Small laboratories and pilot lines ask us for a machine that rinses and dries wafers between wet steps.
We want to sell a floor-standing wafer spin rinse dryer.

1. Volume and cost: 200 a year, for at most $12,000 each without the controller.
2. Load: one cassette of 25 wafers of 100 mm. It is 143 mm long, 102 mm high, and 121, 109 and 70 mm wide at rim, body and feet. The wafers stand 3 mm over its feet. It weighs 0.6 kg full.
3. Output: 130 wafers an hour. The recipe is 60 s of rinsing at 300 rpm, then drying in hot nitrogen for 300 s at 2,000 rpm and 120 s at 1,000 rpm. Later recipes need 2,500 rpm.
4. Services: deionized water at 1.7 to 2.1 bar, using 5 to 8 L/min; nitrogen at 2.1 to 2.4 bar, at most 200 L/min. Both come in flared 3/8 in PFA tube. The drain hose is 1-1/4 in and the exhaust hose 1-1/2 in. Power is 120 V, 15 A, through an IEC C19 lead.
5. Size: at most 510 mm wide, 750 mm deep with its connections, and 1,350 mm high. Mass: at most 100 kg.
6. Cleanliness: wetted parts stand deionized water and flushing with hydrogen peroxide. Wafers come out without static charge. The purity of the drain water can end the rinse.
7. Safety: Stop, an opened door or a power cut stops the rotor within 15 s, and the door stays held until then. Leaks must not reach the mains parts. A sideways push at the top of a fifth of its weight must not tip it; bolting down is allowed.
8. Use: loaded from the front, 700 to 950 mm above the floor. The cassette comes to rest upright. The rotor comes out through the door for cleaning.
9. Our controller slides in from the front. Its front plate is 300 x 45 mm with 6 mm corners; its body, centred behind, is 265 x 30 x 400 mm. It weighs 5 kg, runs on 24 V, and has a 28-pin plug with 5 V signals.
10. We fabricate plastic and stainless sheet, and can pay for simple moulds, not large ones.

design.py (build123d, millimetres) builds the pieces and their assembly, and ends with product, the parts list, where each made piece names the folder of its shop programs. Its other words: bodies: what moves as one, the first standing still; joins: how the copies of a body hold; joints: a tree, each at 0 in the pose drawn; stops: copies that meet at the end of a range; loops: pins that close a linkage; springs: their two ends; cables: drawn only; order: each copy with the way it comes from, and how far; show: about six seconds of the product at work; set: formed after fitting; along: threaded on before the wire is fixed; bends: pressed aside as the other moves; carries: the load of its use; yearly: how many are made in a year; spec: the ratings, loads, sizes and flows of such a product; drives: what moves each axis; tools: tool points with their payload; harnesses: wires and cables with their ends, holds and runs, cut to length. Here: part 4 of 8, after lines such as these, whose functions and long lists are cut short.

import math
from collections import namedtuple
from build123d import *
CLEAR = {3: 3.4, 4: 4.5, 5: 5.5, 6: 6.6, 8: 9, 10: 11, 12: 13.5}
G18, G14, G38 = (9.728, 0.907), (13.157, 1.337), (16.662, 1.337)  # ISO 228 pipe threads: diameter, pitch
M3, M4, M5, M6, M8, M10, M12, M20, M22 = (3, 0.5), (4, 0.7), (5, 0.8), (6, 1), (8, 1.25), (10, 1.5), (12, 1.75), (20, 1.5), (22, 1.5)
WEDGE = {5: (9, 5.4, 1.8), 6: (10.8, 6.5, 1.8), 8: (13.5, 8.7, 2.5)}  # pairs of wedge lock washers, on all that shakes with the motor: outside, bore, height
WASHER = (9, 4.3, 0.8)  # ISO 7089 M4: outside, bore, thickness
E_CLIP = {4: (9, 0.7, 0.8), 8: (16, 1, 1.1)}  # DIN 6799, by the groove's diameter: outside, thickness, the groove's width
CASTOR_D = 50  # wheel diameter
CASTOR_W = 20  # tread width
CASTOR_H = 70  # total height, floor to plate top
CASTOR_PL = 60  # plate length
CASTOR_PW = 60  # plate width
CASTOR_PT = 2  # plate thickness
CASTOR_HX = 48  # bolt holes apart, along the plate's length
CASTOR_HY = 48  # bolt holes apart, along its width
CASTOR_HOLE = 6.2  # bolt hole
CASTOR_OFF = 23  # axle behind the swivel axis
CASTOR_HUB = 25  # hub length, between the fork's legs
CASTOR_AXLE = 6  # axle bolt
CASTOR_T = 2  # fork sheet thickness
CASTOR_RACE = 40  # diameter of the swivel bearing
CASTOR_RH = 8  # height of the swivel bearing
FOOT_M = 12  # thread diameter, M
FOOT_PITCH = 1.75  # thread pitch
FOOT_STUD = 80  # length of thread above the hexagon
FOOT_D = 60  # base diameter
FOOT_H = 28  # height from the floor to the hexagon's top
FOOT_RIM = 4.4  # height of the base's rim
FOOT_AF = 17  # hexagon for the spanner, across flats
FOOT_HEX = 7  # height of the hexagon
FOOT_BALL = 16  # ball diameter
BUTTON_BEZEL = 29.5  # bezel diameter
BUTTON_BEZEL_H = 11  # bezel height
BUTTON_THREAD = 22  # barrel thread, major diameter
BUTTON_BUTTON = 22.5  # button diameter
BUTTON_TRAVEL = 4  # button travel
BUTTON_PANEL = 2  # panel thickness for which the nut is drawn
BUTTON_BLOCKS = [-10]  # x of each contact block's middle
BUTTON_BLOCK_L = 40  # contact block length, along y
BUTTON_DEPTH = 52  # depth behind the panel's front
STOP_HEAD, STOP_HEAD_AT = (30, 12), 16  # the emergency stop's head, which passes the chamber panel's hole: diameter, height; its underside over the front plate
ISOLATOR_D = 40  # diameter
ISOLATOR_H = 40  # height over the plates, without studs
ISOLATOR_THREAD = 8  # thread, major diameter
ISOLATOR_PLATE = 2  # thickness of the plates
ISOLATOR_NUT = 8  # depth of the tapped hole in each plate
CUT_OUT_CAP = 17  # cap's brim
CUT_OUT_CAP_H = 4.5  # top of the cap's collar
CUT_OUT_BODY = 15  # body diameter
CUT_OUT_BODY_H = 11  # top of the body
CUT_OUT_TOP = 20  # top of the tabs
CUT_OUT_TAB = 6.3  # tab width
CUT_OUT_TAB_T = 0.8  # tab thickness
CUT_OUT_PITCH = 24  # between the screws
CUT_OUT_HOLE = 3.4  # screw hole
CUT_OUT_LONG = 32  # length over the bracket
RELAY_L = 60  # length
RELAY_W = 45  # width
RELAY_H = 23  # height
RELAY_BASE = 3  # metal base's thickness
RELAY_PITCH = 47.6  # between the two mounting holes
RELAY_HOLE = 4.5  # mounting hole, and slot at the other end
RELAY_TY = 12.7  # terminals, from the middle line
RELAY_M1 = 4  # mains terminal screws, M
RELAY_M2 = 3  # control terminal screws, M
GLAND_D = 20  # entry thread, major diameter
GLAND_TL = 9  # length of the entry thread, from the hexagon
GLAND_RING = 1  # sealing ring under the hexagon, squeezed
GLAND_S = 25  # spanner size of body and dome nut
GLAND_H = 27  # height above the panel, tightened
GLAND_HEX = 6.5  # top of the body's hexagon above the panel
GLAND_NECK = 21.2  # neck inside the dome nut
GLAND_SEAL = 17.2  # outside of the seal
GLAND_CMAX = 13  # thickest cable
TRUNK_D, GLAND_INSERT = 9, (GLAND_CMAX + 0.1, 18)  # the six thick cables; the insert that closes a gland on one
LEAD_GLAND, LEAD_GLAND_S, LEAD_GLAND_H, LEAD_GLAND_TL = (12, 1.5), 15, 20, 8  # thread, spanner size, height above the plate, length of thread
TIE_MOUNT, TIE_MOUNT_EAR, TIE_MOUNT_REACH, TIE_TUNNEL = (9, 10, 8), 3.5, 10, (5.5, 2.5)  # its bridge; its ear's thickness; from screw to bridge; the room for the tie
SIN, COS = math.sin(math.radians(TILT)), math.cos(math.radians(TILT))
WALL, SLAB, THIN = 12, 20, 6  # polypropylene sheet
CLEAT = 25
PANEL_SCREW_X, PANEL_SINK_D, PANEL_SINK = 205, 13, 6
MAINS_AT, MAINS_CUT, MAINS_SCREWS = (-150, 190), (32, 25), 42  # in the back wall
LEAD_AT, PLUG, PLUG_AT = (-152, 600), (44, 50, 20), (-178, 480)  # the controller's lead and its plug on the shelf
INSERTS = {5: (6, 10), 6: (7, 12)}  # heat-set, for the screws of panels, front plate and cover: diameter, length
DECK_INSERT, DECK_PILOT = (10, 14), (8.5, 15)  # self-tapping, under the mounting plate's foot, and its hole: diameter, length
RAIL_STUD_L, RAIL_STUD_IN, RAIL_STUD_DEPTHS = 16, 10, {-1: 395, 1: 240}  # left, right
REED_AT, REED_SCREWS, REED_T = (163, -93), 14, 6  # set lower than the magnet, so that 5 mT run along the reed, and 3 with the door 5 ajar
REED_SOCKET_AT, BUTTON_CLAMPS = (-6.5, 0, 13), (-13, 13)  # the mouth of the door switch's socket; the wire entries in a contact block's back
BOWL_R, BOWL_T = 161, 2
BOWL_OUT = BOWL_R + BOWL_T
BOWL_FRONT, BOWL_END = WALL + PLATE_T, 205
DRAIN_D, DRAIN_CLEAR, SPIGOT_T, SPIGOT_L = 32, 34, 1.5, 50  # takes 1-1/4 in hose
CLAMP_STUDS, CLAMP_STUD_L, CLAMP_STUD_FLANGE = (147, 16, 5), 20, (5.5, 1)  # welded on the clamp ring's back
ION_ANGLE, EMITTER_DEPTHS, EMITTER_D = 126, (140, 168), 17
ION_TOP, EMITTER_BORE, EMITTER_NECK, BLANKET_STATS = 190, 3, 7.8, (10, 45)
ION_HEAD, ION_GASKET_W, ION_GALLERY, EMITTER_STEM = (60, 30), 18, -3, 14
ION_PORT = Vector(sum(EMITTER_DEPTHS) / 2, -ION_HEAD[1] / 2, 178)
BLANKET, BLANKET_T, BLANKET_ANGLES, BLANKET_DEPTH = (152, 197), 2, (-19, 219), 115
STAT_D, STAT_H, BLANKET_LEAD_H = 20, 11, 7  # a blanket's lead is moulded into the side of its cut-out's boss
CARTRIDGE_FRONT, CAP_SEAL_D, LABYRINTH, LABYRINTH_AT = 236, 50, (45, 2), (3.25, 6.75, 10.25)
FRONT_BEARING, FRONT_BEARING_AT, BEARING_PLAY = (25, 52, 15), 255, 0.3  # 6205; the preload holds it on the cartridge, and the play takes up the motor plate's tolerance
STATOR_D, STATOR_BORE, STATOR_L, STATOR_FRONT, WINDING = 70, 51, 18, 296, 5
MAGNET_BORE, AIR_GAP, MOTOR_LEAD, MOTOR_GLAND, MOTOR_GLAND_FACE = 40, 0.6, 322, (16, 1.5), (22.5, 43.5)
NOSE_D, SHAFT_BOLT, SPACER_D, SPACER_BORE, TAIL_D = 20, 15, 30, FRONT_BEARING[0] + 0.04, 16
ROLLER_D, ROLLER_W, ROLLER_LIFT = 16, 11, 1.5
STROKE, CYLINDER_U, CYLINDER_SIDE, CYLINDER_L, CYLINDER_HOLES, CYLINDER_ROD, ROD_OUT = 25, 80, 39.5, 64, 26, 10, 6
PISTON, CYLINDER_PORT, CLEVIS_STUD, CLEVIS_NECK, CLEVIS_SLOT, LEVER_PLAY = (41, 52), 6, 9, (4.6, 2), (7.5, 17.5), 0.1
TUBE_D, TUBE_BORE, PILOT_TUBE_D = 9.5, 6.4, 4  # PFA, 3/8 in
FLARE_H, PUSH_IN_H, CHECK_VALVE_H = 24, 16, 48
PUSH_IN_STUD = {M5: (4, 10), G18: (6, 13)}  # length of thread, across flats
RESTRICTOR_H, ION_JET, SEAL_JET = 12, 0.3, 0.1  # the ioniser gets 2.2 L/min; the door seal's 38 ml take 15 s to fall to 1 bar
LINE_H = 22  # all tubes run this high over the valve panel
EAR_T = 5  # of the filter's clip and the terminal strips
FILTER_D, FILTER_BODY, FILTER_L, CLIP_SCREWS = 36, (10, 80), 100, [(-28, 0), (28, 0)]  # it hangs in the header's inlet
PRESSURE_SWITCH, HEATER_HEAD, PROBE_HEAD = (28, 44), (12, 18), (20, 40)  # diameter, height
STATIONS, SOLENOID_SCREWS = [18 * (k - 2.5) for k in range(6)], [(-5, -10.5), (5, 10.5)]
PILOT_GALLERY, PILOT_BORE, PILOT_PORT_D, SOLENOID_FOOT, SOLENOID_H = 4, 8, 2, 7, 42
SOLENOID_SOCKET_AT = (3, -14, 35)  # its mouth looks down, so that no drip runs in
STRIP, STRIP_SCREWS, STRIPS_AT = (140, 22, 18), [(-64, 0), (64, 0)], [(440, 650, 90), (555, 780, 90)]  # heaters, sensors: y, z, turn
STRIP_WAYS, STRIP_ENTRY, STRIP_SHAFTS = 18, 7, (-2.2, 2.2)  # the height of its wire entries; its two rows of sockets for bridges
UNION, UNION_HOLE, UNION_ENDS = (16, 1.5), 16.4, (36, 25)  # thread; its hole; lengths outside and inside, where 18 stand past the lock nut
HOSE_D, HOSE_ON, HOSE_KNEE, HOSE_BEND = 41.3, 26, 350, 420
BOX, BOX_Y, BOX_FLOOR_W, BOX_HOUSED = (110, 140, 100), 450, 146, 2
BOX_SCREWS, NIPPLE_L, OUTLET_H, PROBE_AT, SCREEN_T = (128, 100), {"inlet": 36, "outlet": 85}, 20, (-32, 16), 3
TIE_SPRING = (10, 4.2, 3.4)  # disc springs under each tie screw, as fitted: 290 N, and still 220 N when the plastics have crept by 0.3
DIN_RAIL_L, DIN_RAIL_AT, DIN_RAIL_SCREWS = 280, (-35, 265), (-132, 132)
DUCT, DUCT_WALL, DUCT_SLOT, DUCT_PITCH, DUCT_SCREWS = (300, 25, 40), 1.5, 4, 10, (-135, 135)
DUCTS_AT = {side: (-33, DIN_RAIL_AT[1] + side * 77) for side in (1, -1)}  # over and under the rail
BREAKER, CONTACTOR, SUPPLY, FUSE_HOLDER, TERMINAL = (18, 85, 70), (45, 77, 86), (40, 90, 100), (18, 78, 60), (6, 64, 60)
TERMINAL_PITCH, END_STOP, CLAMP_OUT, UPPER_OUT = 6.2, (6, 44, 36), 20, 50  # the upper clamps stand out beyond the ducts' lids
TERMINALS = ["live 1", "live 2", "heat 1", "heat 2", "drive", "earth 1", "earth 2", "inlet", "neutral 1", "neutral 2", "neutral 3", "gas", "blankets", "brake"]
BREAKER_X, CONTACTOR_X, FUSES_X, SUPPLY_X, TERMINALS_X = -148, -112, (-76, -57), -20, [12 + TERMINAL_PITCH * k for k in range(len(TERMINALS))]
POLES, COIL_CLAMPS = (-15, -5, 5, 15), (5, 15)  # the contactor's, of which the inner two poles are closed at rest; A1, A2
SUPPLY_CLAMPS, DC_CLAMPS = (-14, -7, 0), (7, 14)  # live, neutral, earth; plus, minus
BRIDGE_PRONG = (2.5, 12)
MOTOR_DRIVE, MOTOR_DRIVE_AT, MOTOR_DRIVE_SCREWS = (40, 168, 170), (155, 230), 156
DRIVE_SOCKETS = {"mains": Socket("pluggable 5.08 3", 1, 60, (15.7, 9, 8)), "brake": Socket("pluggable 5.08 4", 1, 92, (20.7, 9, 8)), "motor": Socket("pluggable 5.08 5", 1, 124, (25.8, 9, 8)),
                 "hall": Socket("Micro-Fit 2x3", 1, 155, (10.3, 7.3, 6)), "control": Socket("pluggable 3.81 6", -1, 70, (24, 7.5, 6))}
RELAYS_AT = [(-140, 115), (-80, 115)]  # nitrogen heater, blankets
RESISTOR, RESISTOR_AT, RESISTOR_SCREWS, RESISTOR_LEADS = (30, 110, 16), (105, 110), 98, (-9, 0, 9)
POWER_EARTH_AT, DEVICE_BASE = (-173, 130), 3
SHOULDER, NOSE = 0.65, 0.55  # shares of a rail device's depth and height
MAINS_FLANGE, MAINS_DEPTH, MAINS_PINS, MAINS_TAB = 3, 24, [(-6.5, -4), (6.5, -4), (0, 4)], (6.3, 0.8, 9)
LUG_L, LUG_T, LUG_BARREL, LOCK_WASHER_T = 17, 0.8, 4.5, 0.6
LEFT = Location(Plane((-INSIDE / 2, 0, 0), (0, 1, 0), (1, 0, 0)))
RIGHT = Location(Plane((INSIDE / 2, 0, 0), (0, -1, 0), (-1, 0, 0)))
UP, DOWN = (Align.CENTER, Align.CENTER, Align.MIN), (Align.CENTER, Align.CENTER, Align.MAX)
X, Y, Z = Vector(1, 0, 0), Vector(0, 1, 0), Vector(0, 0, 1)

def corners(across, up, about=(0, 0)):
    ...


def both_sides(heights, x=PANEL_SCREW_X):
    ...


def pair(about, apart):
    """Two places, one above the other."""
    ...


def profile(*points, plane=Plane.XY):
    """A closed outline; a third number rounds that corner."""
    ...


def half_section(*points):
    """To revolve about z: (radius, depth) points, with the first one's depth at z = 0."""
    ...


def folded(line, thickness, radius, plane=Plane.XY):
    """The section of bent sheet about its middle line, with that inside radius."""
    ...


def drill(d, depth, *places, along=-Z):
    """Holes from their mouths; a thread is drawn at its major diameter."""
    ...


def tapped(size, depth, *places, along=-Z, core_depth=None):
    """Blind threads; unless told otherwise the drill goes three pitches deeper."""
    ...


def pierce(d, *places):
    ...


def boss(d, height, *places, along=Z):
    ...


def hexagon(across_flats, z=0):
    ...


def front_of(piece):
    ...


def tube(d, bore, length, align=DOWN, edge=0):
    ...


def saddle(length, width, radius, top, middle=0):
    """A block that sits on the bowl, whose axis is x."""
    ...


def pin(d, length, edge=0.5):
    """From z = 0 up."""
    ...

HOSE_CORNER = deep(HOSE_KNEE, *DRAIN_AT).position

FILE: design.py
# ================================================================ standard parts
CAP_HEAD = {3: 5.5, 4: 7, 5: 8.5, 6: 10, 8: 13}
CAP_KEY = {3: 2.5, 4: 3, 5: 4, 6: 5, 8: 6}
BUTTON_HEAD = {3: 5.7, 4: 7.6, 5: 9.5, 6: 10.5}
SMALL_KEY = {3: 2, 4: 2.5, 5: 3, 6: 4}


def make_cap_screw(d, length):
    """ISO 4762"""
    with BuildPart() as screw:
        Cylinder(CAP_HEAD[d] / 2, d, align=UP)
        chamfer(screw.edges().sort_by(Axis.Z)[-1], d / 12)
        Cylinder(d / 2, length, align=DOWN)
        extrude(hexagon(CAP_KEY[d], d), 0.55 * d, dir=-Z, mode=Mode.SUBTRACT)
    return screw.part


def make_button_screw(d, length):
    """ISO 7380"""
    rim, height = BUTTON_HEAD[d] / 2, 0.55 * d
    with BuildPart() as screw:
        with BuildSketch(Plane.XZ):
            with BuildLine():
                Polyline((0.42 * d, height), (0, height), (0, -length), (d / 2, -length), (d / 2, 0), (rim, 0), (rim, 0.08 * d))
                RadiusArc((0.42 * d, height), (rim, 0.08 * d), d)
            make_face()
        revolve(axis=Axis.Z)
        extrude(hexagon(SMALL_KEY[d], height), 0.35 * d, dir=-Z, mode=Mode.SUBTRACT)
    return screw.part


def make_countersunk_screw(d, length):
    """ISO 10642"""
    with BuildPart() as screw:
        revolve(half_section((0, 0), (1.12 * d, 0), (d / 2, 0.62 * d), (d / 2, length), (0, length)), Axis.Z)
        extrude(hexagon(SMALL_KEY[d]), 0.45 * d, dir=-Z, mode=Mode.SUBTRACT)
    return screw.part


def make_set_screw(d, length):
    with BuildPart() as screw:
        Cylinder(d / 2, length, align=DOWN)
        extrude(hexagon(round(d / 2)), length / 2, dir=-Z, mode=Mode.SUBTRACT)
    return screw.part


def make_nut(d, across_flats, height):
    with BuildPart() as nut:
        extrude(hexagon(across_flats), height)
        Hole(d / 2)
    return nut.part


def make_insert(d):
    outside, length = INSERTS[d]
    return tube(outside, d, length)


def make_deck_insert():
    outside, length = DECK_INSERT
    return tube(outside, M6[0], length)


def make_clinch_stud():
    """Its head lies flush in the sheet."""
    with BuildPart() as stud:
        Cylinder(M4[0] / 2, RAIL_STUD_L, align=UP)
        chamfer(stud.edges().sort_by(Axis.Z)[-1], 0.45)
    return stud.part


def make_washer():
    return tube(*WASHER, UP)


def make_tie_spring():
    return tube(*TIE_SPRING)


def make_lock_nut(d, across_flats, flats_h, height):
    """ISO 10511"""
    with BuildPart() as nut:
        extrude(hexagon(across_flats), flats_h)
        with Locations((0, 0, flats_h)):
            Cone(0.47 * across_flats, 0.4 * across_flats, height - flats_h, align=UP)
        Hole(d / 2)
    return nut.part


def make_wedge_washer(d):
    return tube(*WEDGE[d], UP)


def make_e_clip(groove):
    """DIN 6799, open toward +x."""
    outside, thickness, _ = E_CLIP[groove]
    with BuildPart() as clip:
        add(tube(outside, groove, thickness, UP))
        Box(outside, 0.84 * groove, thickness, align=(Align.MIN, Align.CENTER, Align.MIN), mode=Mode.SUBTRACT)
    return clip.part


def make_weld_stud():
    """ISO 13918, type PT"""
    with BuildPart() as stud:
        boss(*CLAMP_STUD_FLANGE, (0, 0))
        add(pin(M4[0], CLAMP_STUD_L, 0.4))
    return stud.part


def make_o_ring(bore, cord):
    with BuildPart() as ring:
        Torus((bore + cord) / 2, cord / 2)
    return ring.part


def make_key(width, length):
    with BuildPart() as key:
        with BuildSketch():
            SlotOverall(length, width)
        extrude(amount=width)
    return key.part


def land(bore, outside):
    return bore + 0.32 * (outside - bore)


def make_inner_ring(bore, outside, width):
    with BuildPart() as ring:
        add(tube(land(bore, outside), bore, width, UP, 0.4))
        with Locations((0, 0, width / 2)):
            add(tube(outside, land(bore, outside) - 1, 2, Align.CENTER), mode=Mode.SUBTRACT)  # raceway
    return ring.part


def make_outer_ring(bore, outside, width):
    with BuildPart() as ring:
        add(tube(outside, land(bore, outside) + 0.1, width, UP, 0.4))
        with Locations((0, 0, width / 2)):
            add(tube(outside - 8, land(bore, outside) - 0.96, 1.96, Align.CENTER))
        drill(outside - 8, 0.3, (0, 0, 0.3), (0, 0, width))  # the shields lie in from the faces
    return ring.part


# ================================================================ bought units
def make_reed_switch():
    """Its reed lies along y, by the edge away from the screws."""
    with BuildPart() as switch:
        with Locations((-3.5, 0)):
            Box(14, 23, REED_T, align=UP)
        with Locations(REED_SOCKET_AT):  # JST XH, 2 pins
            Box(6.5, 9, REED_SOCKET_AT[2], align=DOWN)
            Box(4.5, 7, 5.5, align=DOWN, mode=Mode.SUBTRACT)
        pierce(3.2, *pair((0, 0), REED_SCREWS))
    return switch.part


def make_blanket_heater():
    """About the bowl's axis, x, with its thermostat and its cut-out moulded on."""
    half = math.degrees(BLANKET[1] / 2 / BOWL_OUT)
    with BuildPart() as blanket:
        with BuildSketch(Plane.XZ.rotated((-half, 0, 0))):
            with Locations((0, BOWL_OUT)):
                Rectangle(BLANKET[0], BLANKET_T, align=(Align.CENTER, Align.MIN))
        revolve(axis=Axis.X, revolution_arc=2 * half)
        boss(STAT_D, STAT_H, *[(x, 0, BOWL_OUT + 1) for x in BLANKET_STATS])
    return blanket.part


def make_ioniser():
    first, last = EMITTER_DEPTHS
    with BuildPart() as head:
        saddle(*ION_HEAD, BOWL_OUT, ION_TOP, ION_PORT.X)
        drill(M5[0], 6, ION_PORT, along=Y)
        drill(2, ION_GALLERY - ION_PORT.Y, ION_PORT, along=Y)  # its purge leaves round the needles
        drill(2.5, last - first + 4, (first - 2, ION_GALLERY, ION_PORT.Z), along=X)
        for x in EMITTER_DEPTHS:
            drill(2, 4, (x, ION_GALLERY, ION_PORT.Z))
            drill(M10[0], EMITTER_STEM, (x, 0, BOWL_R), along=Z)
            boss(1, EMITTER_STEM, (x, 0, BOWL_R))  # needle
    return head.part


def make_flare_fitting():
    with BuildPart() as fitting:
        Cylinder(G14[0] / 2, 7, align=DOWN)
        extrude(hexagon(17), 6)
        Cylinder(8.4, FLARE_H, align=UP)
        chamfer(fitting.edges().sort_by(Axis.Z)[-1], 1.5)
        Hole(TUBE_BORE / 2)
    return fitting.part


def make_check_valve():
    """Screwed into the port that it feeds; the tube enters its flare end."""
    with BuildPart() as valve:
        Cylinder(G14[0] / 2, 7, align=DOWN)
        extrude(hexagon(19), 6)
        Cylinder(9.4, CHECK_VALVE_H - 18, align=UP)
        Cylinder(8.4, CHECK_VALVE_H, align=UP)
        chamfer(valve.edges().sort_by(Axis.Z)[-1], 1.5)
        Hole(TUBE_BORE / 2)
    return valve.part


def make_push_in_fitting(size):
    length, across_flats = PUSH_IN_STUD[size]
    with BuildPart() as fitting:
        Cylinder(size[0] / 2, length, align=DOWN)
        extrude(hexagon(across_flats), 4)
        Cylinder(4.9, PUSH_IN_H, align=UP)
        Hole(1.25)
    return fitting.part


def make_restrictor(jet):
    """Goes between an M5 port and its fitting."""
    length, across_flats = PUSH_IN_STUD[M5]
    with BuildPart() as restrictor:
        Cylinder(M5[0] / 2, length, align=DOWN)
        extrude(hexagon(across_flats), RESTRICTOR_H)
        tapped(M5, length + 1.5, (0, 0, RESTRICTOR_H))
        drill(2.5, length + 2, (0, 0, -length), along=Z)
        Hole(jet / 2)
    return restrictor.part


def make_bulkhead_union(inside):
    """Its collar bears on z = 0; a flare end for 3/8 in tube points each way."""
    with BuildPart() as union:
        extrude(hexagon(22), 6)
        Cylinder(8.4, UNION_ENDS[0], align=UP)
        Cylinder(UNION[0] / 2, inside, align=DOWN)
        Hole(TUBE_BORE / 2)
    return union.part


def make_seal_cartridge():
    length = FRONT_BEARING_AT - CARTRIDGE_FRONT
    with BuildPart() as cartridge:
        add(tube(FRONT_BEARING[1], SPACER_D + 0.2, length, edge=0.3))
        drill(FRONT_BEARING[1] - 6, 1, (0, 0, 1 - length))  # it bears on the outer ring only
    return cartridge.part


def make_stator():
    with BuildPart() as stator:
        Cylinder(STATOR_D / 2, STATOR_L, align=DOWN)
        chamfer(stator.edges().filter_by(GeomType.CIRCLE), 0.3)
        boss(STATOR_D - 4, STATOR_L + 2 * WINDING, (0, 0, WINDING), along=-Z)
        Hole(STATOR_BORE / 2)
        drill(STATOR_BORE + 2.6, WINDING, (0, 0, WINDING), (0, 0, -STATOR_L))
        with Locations((0, 0, WINDING), (0, 0, -STATOR_L - WINDING)):
            with PolarLocations((STATOR_D + STATOR_BORE) / 4, 18):
                Box(12, 1, 1.5 * WINDING, mode=Mode.SUBTRACT)  # between the coils
    return stator.part


def make_magnet_ring():
    return tube(STATOR_BORE - 2 * AIR_GAP, MAGNET_BORE, STATOR_L + 4, edge=0.4)


def make_motor_gland():
    """M16, tightened on its cable."""
    with BuildPart() as gland:
        revolve(half_section((7.6, 0), (8, 0), (8, 8), (4.5, 8), (4.5, -25), (7.6, -25), (10.6, -19), (10.6, -5.5), (7.6, -5.5)), Axis.Z)
        extrude(hexagon(19), 3.5)
        Hole(4.5)
    return gland.part

def make_cylinder_body():
    """ISO 21287; the rod leaves at z = 0 toward +z, the ports face +y."""
    holes, ports = corners(CYLINDER_HOLES, CYLINDER_HOLES), [(0, CYLINDER_SIDE / 2, -z) for z in (CYLINDER_PORT, CYLINDER_L - CYLINDER_PORT)]
    with BuildPart() as body:
        Box(CYLINDER_SIDE, CYLINDER_SIDE, CYLINDER_L, align=DOWN)
        fillet(body.edges().filter_by(Axis.Z), 4)
        pierce(4.2, *holes)
        drill(5, 10, *holes)
        drill(CYLINDER_ROD + 0.1, PISTON[0], (0, 0))
        drill(25, STROKE + PISTON[1] - PISTON[0], (0, 0, STROKE - PISTON[0]))
        drill(5, 4.5, *ports, along=-Y)
        drill(2, CYLINDER_SIDE / 2 - CYLINDER_ROD + 1.5, *ports, along=-Y)
        drill(1.8, CYLINDER_L - 2 * CYLINDER_PORT, (0, CYLINDER_ROD, -CYLINDER_PORT))
    return body.part


def make_cylinder_rod():
    with BuildPart() as rod:
        boss(CYLINDER_ROD, PISTON[0] + ROD_OUT, (0, 0, -PISTON[0]))
        boss(24.9, PISTON[1] - PISTON[0], (0, 0, -PISTON[1]))
        drill(6, 12, (0, 0, ROD_OUT))
    return rod.part


def make_roller_stud():
    with BuildPart() as stud:
        Cylinder(M6[0] / 2, 11, align=DOWN)
        Cylinder(4, ROLLER_W + ROLLER_LIFT, align=UP)
        boss(12, ROLLER_LIFT - 0.1, (0, 0, 0), (0, 0, ROLLER_W + 0.1))
    return stud.part


def make_roller():
    with BuildPart() as roller:
        boss(ROLLER_D, ROLLER_W, (0, 0, ROLLER_LIFT))
        Hole(4.03)
        drill(12.2, ROLLER_LIFT, (0, 0, ROLLER_W + ROLLER_LIFT))
    return roller.part


def make_fork_sensor():
    """Lies on its board with the gap toward +x."""
    with BuildPart() as fork:
        Box(14, 6, 8.3, align=UP)
        with Locations((3, 0, 2.6)):
            Box(8, 6, 3.1, align=UP, mode=Mode.SUBTRACT)
    return fork.part


def make_solenoid():
    with BuildPart() as solenoid:
        Box(16, 28, SOLENOID_FOOT, align=UP)
        Box(15, 14, SOLENOID_H, align=UP)
        with Locations(Pos(SOLENOID_SOCKET_AT) * Rot(90, 0, 0)):  # Micro-Fit, 2 pins
            Box(7, 10, 8, align=DOWN)
            Box(4.3, 7.3, 6, align=DOWN, mode=Mode.SUBTRACT)
        pierce(3.2, *SOLENOID_SCREWS)
        drill(2, 5, *pair((0, 0), 2 * PILOT_GALLERY), along=Z)
    return solenoid.part


def make_filter():
    """Screwed into the port that it feeds; the tube enters its flare end."""
    with BuildPart() as capsule:
        boss(FILTER_D, FILTER_BODY[1] - FILTER_BODY[0], (0, 0, FILTER_BODY[0]))
        chamfer(capsule.edges().filter_by(GeomType.CIRCLE), 5)
        Cylinder(G14[0] / 2, 7, align=DOWN)
        extrude(hexagon(19), FILTER_BODY[0])
        Cylinder(8.4, FILTER_L, align=UP)
        Hole(TUBE_BORE / 2)
    return capsule.part


def make_filter_clip():
    """A clip round the filter, which lies along y; it is open at the top."""
    with BuildPart() as clip:
        Box(2 * CLIP_SCREWS[1][0] + 12, 16, EAR_T, align=UP)
        boss(2 * LINE_H - 1, 16, (0, -8, LINE_H), along=Y)
        drill(FILTER_D, 16, (0, -8, LINE_H), along=Y)
        with Locations((0, 0, LINE_H)):
            Box(0.7 * FILTER_D, 16, FILTER_D, align=UP, mode=Mode.SUBTRACT)
        pierce(CLEAR[4], *CLIP_SCREWS)
    return clip.part


def screw_in(thread, across_flats, body, probe=None):
    """A unit with a thread 8 long below its hexagon, a round body above, and perhaps a rod beyond the thread."""
    with BuildPart() as unit:
        Cylinder(thread[0] / 2, 8, align=DOWN)
        extrude(hexagon(across_flats), 8)
        boss(body[0], body[1] - 8, (0, 0, 8))
        chamfer(unit.edges().sort_by(Axis.Z)[-1], 1.5)
        if probe:
            Cylinder(probe[0] / 2, probe[1], align=DOWN)
    return unit.part


def make_pressure_switch():
    return screw_in(G18, 17, PRESSURE_SWITCH)


def make_cartridge_heater():
    return screw_in(G38, 22, HEATER_HEAD, (10, 118))


def make_resistivity_probe():
    return screw_in(G38, 22, PROBE_HEAD, (12, 50))


def make_drain_hose():
    """About its bend; it leaves the bowl along the axis and reaches the box level."""
    rise = HOSE_KNEE - BOWL_END - SPIGOT_L + HOSE_ON
    end = BOX_Y + THIN - NIPPLE_L["inlet"] + HOSE_ON - HOSE_CORNER.Y
    with BuildPart() as hose:
        with BuildLine(Plane.YZ):
            FilletPolyline((end, 0), (0, 0), (-rise * COS, rise * SIN), radius=HOSE_BEND)
        with BuildSketch(Plane.XZ.offset(-end)):
            Circle(HOSE_D / 2)
            Circle(DRAIN_D / 2, mode=Mode.SUBTRACT)
        sweep()
    return hose.part


def make_hose_clip():
    with BuildPart() as clip:
        Cylinder(HOSE_D / 2 + 0.8, 9)
        boss(9, 20, (HOSE_D / 2 + 4.5, -10, 0), along=Y)
        Hole(HOSE_D / 2)
    return clip.part


def make_din_rail():
    """EN 60715, 35 x 7.5"""
    with BuildPart() as hat:
        extrude(folded([(-17.5, 7), (-13, 7), (-13, 0.5), (13, 0.5), (13, 7), (17.5, 7)], 1, 0.5, Plane.YZ), DIN_RAIL_L / 2, both=True)
        pierce(CLEAR[4], *[(x, 0) for x in DIN_RAIL_SCREWS])
    return hat.part


def make_rail_device(width, height, depth, clamps=(0,), sides=(-1, 1), controls=()):
    """Hooked over the rail's lips; wires enter above and below, and their screws lie in the shoulders. Wires for 24 V push in from below, further out."""
    screw = min(width - 2, 5.5)
    with BuildPart() as device:
        with Locations((0, 0, 4)):
            Box(width, height, SHOULDER * depth - 4, align=UP)
            Box(width, NOSE * height, depth - 4, align=UP)
        Box(width, 31, 7.5, align=UP, mode=Mode.SUBTRACT)
        with Locations((0, 0, 7)):
            Box(width, 35, 1, mode=Mode.SUBTRACT)
        for side in sides:
            wells = [(x, side * (1 + NOSE) * height / 4, SHOULDER * depth) for x in clamps]
            drill(screw, 3, *wells)
            with Locations(*wells):
                Box(screw - 0.6, 0.8, 8, mode=Mode.SUBTRACT)
            drill(screw, 0.5, *[(x, side * height / 2, CLAMP_OUT) for x in clamps], along=-Y * side)
        if controls:
            drill(3.5, 0.5, *[(x, -height / 2, UPPER_OUT) for x in controls], along=Y)
    return device.part


def make_circuit_breaker():
    with BuildPart() as breaker:
        add(make_rail_device(*BREAKER))
        boss(14, 10, (-5, 0, BREAKER[2] - 2), along=X)
        with Locations(Pos(0, 0, BREAKER[2] - 2) * Rot(-35, 0, 0)):  # its toggle, switched on
            Box(10, 4, 14, align=UP)
    return breaker.part


def make_contactor():
    with BuildPart() as contactor:
        add(make_rail_device(*CONTACTOR, POLES, controls=COIL_CLAMPS))
        with Locations((0, 0, CONTACTOR[2])):  # the armature shows in this window
            Box(12, 8, 3, align=DOWN, mode=Mode.SUBTRACT)
            Box(6, 5, 3, align=DOWN)
    return contactor.part


def make_fuse_holder():
    with BuildPart() as holder:
        add(make_rail_device(*FUSE_HOLDER))
        with Locations((0, 14, FUSE_HOLDER[2])):  # the carrier's grip
            Box(14, 8, 5, align=UP)
    return holder.part


def make_power_supply():
    with BuildPart() as supply:
        add(make_rail_device(*SUPPLY, SUPPLY_CLAMPS, [-1], DC_CLAMPS))
        with Locations(*[(0, side * SUPPLY[1] / 2, 35) for side in (-1, 1)]):  # vents
            with GridLocations(5, 1, 7, 1):
                Box(2, 4, 18, mode=Mode.SUBTRACT)
    return supply.part


def make_rail_terminal():
    with BuildPart() as terminal:
        add(make_rail_device(*TERMINAL))
        for side in (-1, 1):  # the upper level's entries and screws
            drill(4, 0.5, (0, side * NOSE * TERMINAL[1] / 2, UPPER_OUT), along=-Y * side)
            drill(4, 3, (0, side * 12, TERMINAL[2]))
        drill(*BRIDGE_PRONG, (0, 0, TERMINAL[2]))
        add(make_terminal_contact(), mode=Mode.SUBTRACT)
    return terminal.part


def make_terminal_contact():
    """The metal in a rail terminal: on each level two clamps and the bar between them, and a post that links the levels and takes a bridge."""
    cage = 9
    with BuildPart() as contact:
        boss(4, TERMINAL[2] - CLAMP_OUT - 4, (0, 0, CLAMP_OUT))
        for out, length in ((CLAMP_OUT, TERMINAL[1] - 1), (UPPER_OUT, NOSE * TERMINAL[1] - 1)):
            with Locations((0, 0, out)):
                Box(3, length, 1.5)
                with GridLocations(1, length - cage, 1, 2):
                    Box(4.4, cage, 5)
        drill(*BRIDGE_PRONG, (0, 0, TERMINAL[2]))
    return contact.part


def make_terminal_bridge(poles, step=1):
    """With a step, the prongs between are broken off."""
    with BuildPart() as bridge:
        with Locations(((poles - 1) * TERMINAL_PITCH / 2, 0)):
            Box(poles * TERMINAL_PITCH - 1, 4, 5, align=UP)
        boss(*BRIDGE_PRONG, *[(k * TERMINAL_PITCH, 0) for k in range(0, poles, step)], along=-Z)
    return bridge.part


def make_wiring_duct(above, below):
    """Along x; fingers are broken out of its walls where wires pass, at these places."""
    length, width, depth = DUCT
    with BuildPart() as duct:
        Box(*DUCT, align=UP)
        with Locations((0, 0, DUCT_WALL)):
            Box(length, width - 2 * DUCT_WALL, depth, align=UP, mode=Mode.SUBTRACT)
        with Locations((0, 0, 6)):
            with GridLocations(DUCT_PITCH, 1, length // DUCT_PITCH - 1, 1):
                Box(DUCT_SLOT, width, depth, align=UP, mode=Mode.SUBTRACT)
            for side, wires in ((1, above), (-1, below)):
                fingers = {math.floor((x - DUCTS_AT[1][0] + edge) / DUCT_PITCH) + 0.5 for x in wires for edge in (-1, 1)}
                for k in fingers:
                    with Locations((k * DUCT_PITCH, side * width / 2)):
                        Box(DUCT_PITCH, 4 * DUCT_WALL, depth, align=UP, mode=Mode.SUBTRACT)
        drill(CLEAR[4], DUCT_WALL, *[(x, 0, DUCT_WALL) for x in DUCT_SCREWS])
    return duct.part


RAIL_WIRES_X = [BREAKER_X, *[CONTACTOR_X + x for x in POLES], *FUSES_X]


def make_upper_duct():
    return make_wiring_duct([], RAIL_WIRES_X + TERMINALS_X)


def make_lower_duct():
    relays = [x + side * RELAY_TY for x, _ in RELAYS_AT for side in (-1, 1)]
    brake = [RESISTOR_AT[0] + x for x in RESISTOR_LEADS]
    return make_wiring_duct([*RAIL_WIRES_X, *[SUPPLY_X + x for x in SUPPLY_CLAMPS], *TERMINALS_X], [POWER_EARTH_AT[0], *relays, *brake])


def make_duct_lid():
    """Clips over the fingers' tips."""
    length, width, depth = DUCT
    with BuildPart() as lid:
        with Locations((0, 0, depth + DUCT_WALL)):
            Box(length, width + 2 * DUCT_WALL, 5, align=DOWN)
        Box(*DUCT, align=UP, mode=Mode.SUBTRACT)
    return lid.part


def make_flanged_device(size, screws):
    """Stands on a metal base with a screw at each end."""
    width, height, depth = size
    with BuildPart() as device:
        Box(width, screws - 10, depth, align=UP)
        chamfer(front_of(device).edges(), 2)
        Box(width, height, DEVICE_BASE, align=UP)
        pierce(CLEAR[4], *pair((0, 0), screws))
    return device.part


def drive_socket(name):
    """The middle of its mouth, with z outward."""
    socket = DRIVE_SOCKETS[name]
    return Pos(0, socket.side * (MOTOR_DRIVE_SCREWS - 10) / 2, socket.out) * Rot(-90 * socket.side, 0, 0)


def make_motor_drive():
    with BuildPart() as drive:
        add(make_flanged_device(MOTOR_DRIVE, MOTOR_DRIVE_SCREWS))
        with Locations((0, 0, 5)):
            with GridLocations(5, 1, 7, 1):
                Box(2.8, MOTOR_DRIVE[1], 42, align=UP, mode=Mode.SUBTRACT)  # between the fins
        for name, socket in DRIVE_SOCKETS.items():
            with Locations(drive_socket(name)):
                Box(*socket.room, align=DOWN, mode=Mode.SUBTRACT)
    return drive.part


WAYS_X = [TERMINAL_PITCH * (k - (STRIP_WAYS - 1) / 2) for k in range(STRIP_WAYS)]


def make_terminal_strip():
    """Each way takes one wire from each side; its two screws and its sockets for bridges lie on top."""
    with BuildPart() as strip:
        Box(STRIP[0], STRIP[1], EAR_T, align=UP)
        Box(STRIP_WAYS * TERMINAL_PITCH + 2, *STRIP[1:], align=UP)
        for side, shaft in zip((-1, 1), STRIP_SHAFTS):
            drill(4, 0.5, *[(x, side * STRIP[1] / 2, STRIP_ENTRY) for x in WAYS_X], along=-Y * side)
            drill(4, 4, *[(x, side * 7.5, STRIP[2]) for x in WAYS_X])
            drill(*BRIDGE_PRONG, *[(x, shaft, STRIP[2]) for x in WAYS_X])
        pierce(CLEAR[4], *STRIP_SCREWS)
    return strip.part


def make_lead_gland(cable_d):
    """M12, tightened on its cable."""
    r, top = LEAD_GLAND_S / 2, LEAD_GLAND_H
    with BuildPart() as gland:
        revolve(profile((0, -LEAD_GLAND_TL), (LEAD_GLAND[0] / 2, -LEAD_GLAND_TL), (LEAD_GLAND[0] / 2, 8), (r - 0.3, 8), (r - 0.3, top, 3), (0, top), plane=Plane.XZ), Axis.Z)
        extrude(hexagon(LEAD_GLAND_S), 5)
        extrude(hexagon(LEAD_GLAND_S, 7), 7)
        Hole(cable_d / 2)
    return gland.part


def make_tie_mount():
    """Its screw stands at the origin; the cable lies along x, on the bridge."""
    with BuildPart() as mount:
        Cylinder(TIE_MOUNT[1] / 2, TIE_MOUNT_EAR, align=UP)
        Box(TIE_MOUNT_REACH, TIE_MOUNT[1], TIE_MOUNT_EAR, align=(Align.MIN, Align.CENTER, Align.MIN))
        with Locations((TIE_MOUNT_REACH, 0)):
            Box(*TIE_MOUNT, align=UP)
        with Locations((TIE_MOUNT_REACH, 0, TIE_MOUNT_EAR)):
            Box(TIE_TUNNEL[0], TIE_MOUNT[1], TIE_TUNNEL[1], align=UP, mode=Mode.SUBTRACT)
        Hole(CLEAR[4] / 2)
    return mount.part


def make_earth_lug():
    """Its barrel points along x."""
    with BuildPart() as lug:
        Cylinder(4.75, LUG_T, align=UP)
        Box(LUG_L / 2 + 1, 4, LUG_T, align=(Align.MIN, Align.CENTER, Align.MIN))
        boss(LUG_BARREL, LUG_L / 2, (LUG_L, 0, LUG_BARREL / 2 + 0.1), along=-X)
        Hole(2.65)
    return lug.part


def make_controller_plug():
    """Lies on the shelf while the controller is out; its lead enters at +y."""
    width, length, height = PLUG
    with BuildPart() as plug:
        Box(*PLUG, align=UP)
        chamfer(plug.edges().filter_by(Axis.Z).group_by(Axis.Y)[-1], 12)
        drill(2, 6, *[(5 * i, -length / 2, height / 2 + 4 * (j - 1.5)) for i in range(-3, 4) for j in range(4)], along=Y)
    return plug.part


def make_mains_inlet():
    """IEC 60320 C20"""
    with BuildPart() as inlet:
        Box(MAINS_SCREWS + 10, 30, MAINS_FLANGE, align=UP)
        Box(MAINS_CUT[0] - 0.6, MAINS_CUT[1] - 0.6, MAINS_DEPTH, align=DOWN)
        fillet(inlet.edges().filter_by(Axis.Z), 3)
        with Locations((0, 0, MAINS_FLANGE)):
            Box(28.5, 21, 19, align=DOWN, mode=Mode.SUBTRACT)
        with Locations(*[(*at, -2) for at in MAINS_PINS]):
            Box(5, 2, 15, align=DOWN)
        with Locations(*[(*at, -MAINS_DEPTH) for at in MAINS_PINS]):
            Box(*MAINS_TAB, align=DOWN)
        pierce(CLEAR[3], *both_sides([0], MAINS_SCREWS / 2))
    return inlet.part


# ================================================================ units as their data sheets give them
def make_castor_plate():
    with BuildPart() as plate:
        with Locations((0, 0, -CASTOR_PT / 2)):
            Box(CASTOR_PL, CASTOR_PW, CASTOR_PT)
        fillet(plate.edges().filter_by(Axis.Z), 2.5 * CASTOR_PT)
        with GridLocations(CASTOR_HX, CASTOR_HY, 2, 2):
            Hole(CASTOR_HOLE / 2)
        with Locations((0, 0, -CASTOR_PT)):  # upper ball race
            Cone(0.36 * CASTOR_RACE, 0.46 * CASTOR_RACE, 0.45 * CASTOR_RH, rotation=(180, 0, 0), align=UP)
        floor = CASTOR_PT + CASTOR_RH + CASTOR_T
        with Locations((0, 0, -floor / 2 - 0.2)):  # king pin, riveted under the fork
            Cylinder(CASTOR_AXLE / 2 + 1, floor + 0.4 - CASTOR_PT)
        with Locations((0, 0, -floor - 0.2)):
            Cone(0.8 * CASTOR_AXLE + 1, 0.6 * CASTOR_AXLE, 0.3 * CASTOR_AXLE, rotation=(180, 0, 0), align=UP)
        Cylinder(0.8 * CASTOR_AXLE, CASTOR_PT, mode=Mode.SUBTRACT)  # the pin's head lies sunk in the plate
    return plate.part


def make_castor_fork():
    top, axle = -CASTOR_PT - CASTOR_RH, CASTOR_D / 2 - CASTOR_H
    with BuildPart() as fork:
        with BuildSketch(Plane.YZ):  # bent sheet: a crown and two legs
            with Locations((0, top - CASTOR_H)):
                RectangleRounded(CASTOR_HUB + 2 * CASTOR_T, 2 * CASTOR_H, 2.5 * CASTOR_T)
                RectangleRounded(CASTOR_HUB, 2 * CASTOR_H - 2 * CASTOR_T, 1.5 * CASTOR_T, mode=Mode.SUBTRACT)
        extrude(amount=2 * CASTOR_D, both=True)
        with BuildSketch(Plane.XZ):  # outline from the side
            with Locations((-CASTOR_OFF, axle)):
                Circle(1.3 * CASTOR_AXLE)
            with Locations((0, top - CASTOR_RH / 2)):
                Rectangle(CASTOR_RACE, CASTOR_RH)
            make_hull()
        extrude(amount=CASTOR_D, both=True, mode=Mode.INTERSECT)
        with Locations((0, 0, top)):  # lower ball race
            Cone(CASTOR_RACE / 2, 0.46 * CASTOR_RACE, 0.5 * CASTOR_RH, align=UP)
        with Locations((0, 0, top)):
            Cylinder(CASTOR_AXLE / 2 + 1.1, 3 * CASTOR_RH, mode=Mode.SUBTRACT)
        with Locations(Location((-CASTOR_OFF, 0, axle), (90, 0, 0))):
            Cylinder(CASTOR_AXLE / 2, CASTOR_HUB + 2 * CASTOR_T + 1.6 * CASTOR_AXLE)
        for side in (-1, 1):  # bolt head and nut
            with BuildSketch(Plane((-CASTOR_OFF, side * (CASTOR_HUB / 2 + CASTOR_T), axle), (1, 0, 0), (0, side, 0))):
                RegularPolygon(0.8 * CASTOR_AXLE, 6, major_radius=False)
            extrude(amount=0.65 * CASTOR_AXLE)
    return fork.part


def make_castor_wheel():
    with BuildPart() as wheel:
        with Locations(Location((-CASTOR_OFF, 0, CASTOR_D / 2 - CASTOR_H), (90, 0, 0))):
            Cylinder(CASTOR_D / 2, CASTOR_W)
        fillet(wheel.edges().filter_by(GeomType.CIRCLE), 0.16 * CASTOR_W)
        for side in (-1, 1):
            with Locations(Location((-CASTOR_OFF, side * CASTOR_W / 2, CASTOR_D / 2 - CASTOR_H), (90, 0, 0))):
                Cylinder(0.38 * CASTOR_D, 0.06 * CASTOR_W, mode=Mode.SUBTRACT)  # the rim lies in from the tread
                Cylinder(0.33 * CASTOR_D, 0.6 * CASTOR_W, mode=Mode.SUBTRACT)
        with Locations(Location((-CASTOR_OFF, 0, CASTOR_D / 2 - CASTOR_H), (90, 0, 0))):
            Cylinder(0.9 * CASTOR_AXLE + 2, CASTOR_HUB - 0.4)
            Cylinder(CASTOR_AXLE / 2 + 0.1, 2 * CASTOR_HUB, mode=Mode.SUBTRACT)
    return wheel.part


def make_foot_stud():
    ball = 3 + FOOT_BALL / 2 - FOOT_H
    with BuildPart() as stud:
        Cylinder(FOOT_M / 2, FOOT_STUD, align=UP)
        chamfer(stud.edges().sort_by(Axis.Z)[-1], FOOT_PITCH * 0.6)
        with BuildSketch():
            RegularPolygon(FOOT_AF / 2, 6, major_radius=False)
        extrude(amount=-FOOT_HEX)
        with Locations((0, 0, ball)):
            Sphere(FOOT_BALL / 2)
            Cylinder(FOOT_BALL * 0.29, -FOOT_HEX - ball, align=UP)
    return stud.part


def make_foot_base():
    floor = -FOOT_H
    ball = floor + 3 + FOOT_BALL / 2
    top = ball + FOOT_BALL * 0.24  # the socket closes over the ball and holds it
    with BuildPart() as base:
        with BuildSketch(Plane.XZ):
            with BuildLine():
                Polyline((0, floor), (FOOT_D / 2, floor), (FOOT_D / 2, floor + FOOT_RIM), (FOOT_BALL * 0.85, top - FOOT_BALL * 0.2), (FOOT_BALL * 0.72, top), (0, top), close=True)
            make_face()
        revolve(axis=Axis.Z)
        fillet(base.edges().filter_by(GeomType.CIRCLE).group_by(SortBy.RADIUS)[-1].sort_by(Axis.Z)[-1], FOOT_RIM * 0.4)
        with Locations((0, 0, ball)):
            Sphere(FOOT_BALL / 2 + 0.1, mode=Mode.SUBTRACT)
    return base.part


def make_button_barrel():
    with BuildPart() as barrel:
        with Locations((0, 0, BUTTON_BEZEL_H / 2)):
            Cylinder(BUTTON_BEZEL / 2, BUTTON_BEZEL_H)
        chamfer(barrel.edges().sort_by(Axis.Z)[-1], 2.2)
        with Locations((0, 0, -9)):
            Cylinder(BUTTON_THREAD / 2, 18)
        with Locations((0, 0, 1)):
            Cylinder(BUTTON_BUTTON / 2 + 0.15, 20, align=UP, mode=Mode.SUBTRACT)
        with Locations((0, BUTTON_THREAD / 2, -0.8)):
            Box(3, 2.4, 1.6)  # key for the notch in the panel
    return barrel.part


def make_button_button():
    with BuildPart() as button:
        with Locations((0, 0, 1.2 + BUTTON_TRAVEL)):
            Cylinder(BUTTON_BUTTON / 2, BUTTON_BEZEL_H - 1.2 - BUTTON_TRAVEL, align=UP)
        fillet(button.edges().sort_by(Axis.Z)[-1], 0.8)
    return button.part


def make_stop_button():
    """A mushroom head, whose neck runs in the barrel."""
    foot = 1.2 + BUTTON_TRAVEL
    with BuildPart() as button:
        boss(BUTTON_BUTTON, STOP_HEAD_AT - foot, (0, 0, foot))
        boss(*STOP_HEAD, (0, 0, STOP_HEAD_AT))
        fillet(button.edges().sort_by(Axis.Z)[-1], 3)
    return button.part


def make_button_nut():
    with BuildPart() as nut:
        with BuildSketch(Plane.XY.offset(-BUTTON_PANEL)):
            Circle(14)
            with PolarLocations(14, 12):
                Circle(1, mode=Mode.SUBTRACT)  # grips for the ring spanner
            Circle(BUTTON_THREAD / 2 + 0.05, mode=Mode.SUBTRACT)
        extrude(amount=-5)
    return nut.part


def make_button_blocks(blocks_x=BUTTON_BLOCKS):
    with BuildPart() as blocks:
        with BuildSketch(Plane.XY.offset(-14)):
            RectangleRounded(30, BUTTON_BLOCK_L, 2)  # collar that clips on the barrel
        extrude(amount=-10)
        with Locations((0, 0, -14)):
            Cylinder(BUTTON_THREAD / 2 + 0.05, 8, mode=Mode.SUBTRACT)
        with Locations(*[(x, 0, -12 - BUTTON_DEPTH / 2) for x in blocks_x]):
            Box(9.6, BUTTON_BLOCK_L - 2, BUTTON_DEPTH - 24)
        drill(3.5, 0.5, *[(x, y, -BUTTON_DEPTH) for x in blocks_x for y in BUTTON_CLAMPS], along=Z)  # push-in clamps
    return blocks.part


def make_isolator_lower_plate():
    with BuildPart() as plate:
        Cylinder(ISOLATOR_D / 2 - 0.3, ISOLATOR_PLATE, align=UP)
        Cylinder(0.78 * ISOLATOR_THREAD, ISOLATOR_NUT + 1, align=UP)  # a closed bush, riveted in the plate and buried in the rubber
        Cylinder(ISOLATOR_THREAD / 2, ISOLATOR_NUT, align=UP, mode=Mode.SUBTRACT)
    return plate.part


def make_isolator_rubber_body():
    with BuildPart() as rubber:
        with Locations((0, 0, ISOLATOR_H / 2)):
            Cylinder(ISOLATOR_D / 2, ISOLATOR_H - 2 * ISOLATOR_PLATE)
        with Locations((0, 0, 0), (0, 0, ISOLATOR_H)):
            Cylinder(0.78 * ISOLATOR_THREAD + 0.02, 2 * ISOLATOR_NUT + 2.04, mode=Mode.SUBTRACT)
    return rubber.part


def make_isolator_upper_plate():
    with BuildPart() as plate:
        with Locations(Location((0, 0, ISOLATOR_H), (180, 0, 0))):
            add(make_isolator_lower_plate())
    return plate.part


def make_cut_out_body():
    with BuildPart() as body:
        with Locations((0, 0, 0.6)):
            Cylinder(CUT_OUT_BODY / 2 - 0.5, CUT_OUT_BODY_H - 0.6, align=UP)
        with Locations((0, 0, CUT_OUT_CAP_H)):
            Cylinder(CUT_OUT_BODY / 2, CUT_OUT_BODY_H - CUT_OUT_CAP_H, align=UP)
        fillet(body.edges().group_by(Axis.Z)[-1], 0.4)
        with Locations((0, 0, CUT_OUT_BODY_H)):
            Box(1.6, CUT_OUT_BODY - 2, 3)  # the rib between the tabs
    return body.part


def make_cut_out_cap():
    with BuildPart() as cap:
        Cylinder(CUT_OUT_CAP / 2, 1.5, align=UP)
        fillet(cap.edges().group_by(Axis.Z)[0], 0.5)
        Cylinder(CUT_OUT_BODY / 2 - 0.1, CUT_OUT_CAP_H, align=UP)  # the collar, crimped on the body
        with Locations((0, 0, 0.6)):
            Cylinder(CUT_OUT_BODY / 2 - 0.5, CUT_OUT_CAP_H, align=UP, mode=Mode.SUBTRACT)
    return cap.part


def make_cut_out_bracket():
    a, b, c = CUT_OUT_CAP / 2 + 0.1, CUT_OUT_CAP / 2 + 0.3, CUT_OUT_LONG / 2
    with BuildPart() as bracket:
        with BuildSketch(Plane.XZ):  # seen from the side: the ring lies on the brim, the ears step down to the surface
            with BuildLine():
                Polyline((-c, 0.1), (-b, 0.1), (-a, 1.5), (a, 1.5), (b, 0.1), (c, 0.1), (c, 0.7), (b + 0.45, 0.7), (a + 0.45, 2.1), (-a - 0.45, 2.1), (-b - 0.45, 0.7), (-c, 0.7), close=True)
            make_face()
        extrude(amount=15, both=True)
        with BuildSketch():
            with BuildSketch(mode=Mode.PRIVATE) as rounds:
                Circle(CUT_OUT_CAP / 2 + 1.6)
                with Locations((-CUT_OUT_PITCH / 2, 0), (CUT_OUT_PITCH / 2, 0)):
                    Circle((CUT_OUT_LONG - CUT_OUT_PITCH) / 2)
            make_hull(rounds.sketch.edges())
            Circle(CUT_OUT_BODY / 2 + 0.1, mode=Mode.SUBTRACT)
            with Locations((-CUT_OUT_PITCH / 2, 0), (CUT_OUT_PITCH / 2, 0)):
                Circle(CUT_OUT_HOLE / 2, mode=Mode.SUBTRACT)
        extrude(amount=5, mode=Mode.INTERSECT)
    return bracket.part


def make_cut_out_tabs():
    with BuildPart() as tabs:
        for s in (-1, 1):
            with Locations((s * 3.9, 0, CUT_OUT_BODY_H + CUT_OUT_TAB_T / 2)):
                Box(5, CUT_OUT_TAB, CUT_OUT_TAB_T)
            with Locations((s * 3.4, 0, CUT_OUT_BODY_H)):
                Cylinder(1.5, 1.5, align=UP)  # rivet
            with Locations((s * (6.4 - CUT_OUT_TAB_T / 2), 0, CUT_OUT_BODY_H)):
                Box(CUT_OUT_TAB_T, CUT_OUT_TAB, CUT_OUT_TOP - CUT_OUT_BODY_H, align=UP)
            with Locations(Location((s * 6, 0, CUT_OUT_TOP - 4), (0, 90, 0))):
                Cylinder(0.9, 3, mode=Mode.SUBTRACT)  # the receptacle snaps in this hole
        chamfer(tabs.edges().group_by(Axis.Z)[-1].filter_by(Axis.X), 1)
    return tabs.part


def make_relay_base():
    with BuildPart() as base:
        with Locations((0, 0, RELAY_BASE / 2)):
            Box(RELAY_L, RELAY_W, RELAY_BASE)
        fillet(base.edges().filter_by(Axis.Z), 2)
        with Locations((-RELAY_PITCH / 2, 0, RELAY_BASE), (RELAY_PITCH / 2, 0, RELAY_BASE)):
            Hole(RELAY_HOLE / 2)
        with Locations((RELAY_PITCH / 2 + 10, 0, RELAY_BASE / 2)):
            Box(20, RELAY_HOLE, RELAY_BASE, mode=Mode.SUBTRACT)
    return base.part

def make_relay_body():
    tall = RELAY_H - RELAY_BASE
    seat = RELAY_BASE + 0.55 * tall  # the terminals' level
    with BuildPart() as body:
        with Locations((0, 0, RELAY_BASE + tall / 2)):
            Box(RELAY_L - 1, RELAY_W - 1, tall)
        fillet(body.edges().filter_by(Axis.Z), 2)
        fillet(body.faces().sort_by(Axis.Z)[-1].edges(), 0.8)
        for end in (-1, 1):
            with Locations((end * RELAY_PITCH / 2, 0, RELAY_BASE + tall / 2)):  # room for the mounting screw's head
                Cylinder(RELAY_HOLE + 0.5, tall, mode=Mode.SUBTRACT)
            with Locations((end * (RELAY_PITCH / 2 + 10), 0, RELAY_BASE + tall / 2)):
                Box(20, 2 * RELAY_HOLE + 1, tall, mode=Mode.SUBTRACT)
            with Locations(*[(end * (RELAY_PITCH / 2 + 3), side * RELAY_TY, seat + 10) for side in (-1, 1)]):
                Box(17, 11, 20, mode=Mode.SUBTRACT)
        with Locations((8, 0, RELAY_H)):
            Cylinder(1.5, 2, mode=Mode.SUBTRACT)
    return body.part


def make_relay_terminals():
    seat = RELAY_BASE + 0.55 * (RELAY_H - RELAY_BASE)
    with BuildPart() as terminals:
        for end, size in ((-1, RELAY_M1), (1, RELAY_M2)):
            for side in (-1, 1):
                with Locations((end * (RELAY_PITCH / 2 + 0.5), side * RELAY_TY, seat + 0.5)):
                    Box(10, 9, 1)
                with Locations((end * (RELAY_PITCH / 2 + 0.5), side * RELAY_TY, seat + 1 + 0.35 * size)):
                    Cylinder(size, 0.7 * size)
                with Locations((end * (RELAY_PITCH / 2 + 0.5), side * RELAY_TY, seat + 1 + 0.7 * size)):
                    Box(0.3 * size, 1.3 * size, 0.6 * size, mode=Mode.SUBTRACT)
                    Box(1.3 * size, 0.3 * size, 0.6 * size, mode=Mode.SUBTRACT)
    return terminals.part


def make_relay_lamp():
    with BuildPart() as lamp:
        with Locations((8, 0, RELAY_H - 0.5)):
            Cylinder(1.5, 1)
    return lamp.part


def gland_flats(low, high):
    with BuildPart() as flats:
        boss(1.156 * GLAND_S, high - low, (0, 0, low))
        chamfer(front_of(flats).edges(), 0.05 * GLAND_S)
        extrude(hexagon(GLAND_S, low), high - low, mode=Mode.INTERSECT)
    return flats.part


def make_gland_body():
    r, top, end = GLAND_D / 2, 0.66 * GLAND_H, GLAND_RING - GLAND_TL
    with BuildPart() as body:
        add(gland_flats(GLAND_RING, GLAND_HEX))
        with BuildSketch(Plane.XZ):  # entry thread below, neck for the dome nut above
            Polygon((0, end), (r - 0.7, end), (r, end + 0.7), (r, GLAND_RING + 0.5), (GLAND_NECK / 2, GLAND_RING + 0.5), (GLAND_NECK / 2, top), (0, top), align=None)
        revolve(axis=Axis.Z)
        with BuildSketch(Plane.XZ):  # cable bore, and the pocket of the seal
            Polygon((0, -GLAND_TL - 1), (GLAND_CMAX / 2 + 0.4, -GLAND_TL - 1), (GLAND_CMAX / 2 + 0.4, GLAND_HEX), (GLAND_SEAL / 2, GLAND_HEX), (GLAND_SEAL / 2, top + 1), (0, top + 1), align=None)
        revolve(axis=Axis.Z, mode=Mode.SUBTRACT)
    return body.part


def make_gland_seal():
    with BuildPart() as seal:
        with BuildSketch(Plane.XZ):
            Polygon((GLAND_CMAX / 2, GLAND_HEX), (GLAND_SEAL / 2 - 0.05, GLAND_HEX), (GLAND_SEAL / 2 - 0.05, 0.7 * GLAND_H), (GLAND_CMAX / 2 + 0.6, 0.93 * GLAND_H), (GLAND_CMAX / 2, 0.93 * GLAND_H), align=None)
        revolve(axis=Axis.Z)
        with BuildSketch():  # the sealing ring under the hexagon
            Circle(GLAND_S / 2)
            Circle(GLAND_D / 2 + 0.1, mode=Mode.SUBTRACT)
        extrude(amount=GLAND_RING)
    return seal.part


def make_reducing_insert():
    """In a gland's seal, as the dome nut closes it on the cable."""
    with BuildPart() as insert:
        boss(*GLAND_INSERT, (0, 0, GLAND_HEX))
        pierce(TRUNK_D, (0, 0))
    return insert.part


def make_gland_dome_nut():
    low, mouth = GLAND_HEX + 1, GLAND_CMAX / 2 + 0.7
    with BuildPart() as nut:
        add(gland_flats(low, 0.64 * GLAND_H))
        with BuildSketch(Plane.XZ):  # the rounded dome
            with BuildLine():
                Polyline((0, low), (0.48 * GLAND_S, low), (0.48 * GLAND_S, 0.7 * GLAND_H))
                RadiusArc((0.48 * GLAND_S, 0.7 * GLAND_H), (mouth + 0.5, GLAND_H), -0.42 * GLAND_S)
                Polyline((mouth + 0.5, GLAND_H), (0, GLAND_H), (0, low))
            make_face()
        revolve(axis=Axis.Z)
        with BuildSketch(Plane.XZ):  # thread, then the cone that squeezes the seal
            Polygon((0, low - 1), (GLAND_NECK / 2 + 0.05, low - 1), (GLAND_NECK / 2 + 0.05, 0.67 * GLAND_H), (GLAND_SEAL / 2, 0.7 * GLAND_H + 0.1), (mouth, 0.93 * GLAND_H), (mouth, GLAND_H + 1), (0, GLAND_H + 1), align=None)
        revolve(axis=Axis.Z, mode=Mode.SUBTRACT)
    return nut.part


# ================================================================ where each copy stands
def on(frame, places, z=0, turn=Location()):
    return [frame * Pos(x, y, z) * turn for x, y in places]


def facing(origin, x_dir, z_dir):
    return Location(Plane(origin, x_dir, z_dir))


def locked(seats, d):
    """Where screws stand on the wedge washers at these seats."""
    return [seat * Pos(0, 0, WEDGE[d][2]) for seat in seats]


def in_valves(x, height, turn=Location()):
    return [at * Pos(x, 0, height) * turn for at in VALVE_FRAMES]


def on_wall(side, y, z, turn):
    """On the inside of the left (-1) or the right wall."""
    return (RIGHT if side > 0 else LEFT) * Pos(-side * y, z) * Rot(0, 0, turn)


def over_terminal(name):
    return ON_RAIL * Pos(TERMINALS_X[TERMINALS.index(name)], 0, TERMINAL[2])


def over_way(strip, number, shaft=0):
    """The ways are numbered from the bottom."""
    return STRIPS[strip - 1] * Pos(WAYS_X[number - 1], STRIP_SHAFTS[shaft], STRIP[2])


def cleats(panel, depth):
    return [panel * Pos(-PANEL_SCREW_X, 0, -depth - CLEAT) * Rot(0, 180, 0), panel * Pos(PANEL_SCREW_X, 0, -depth)]
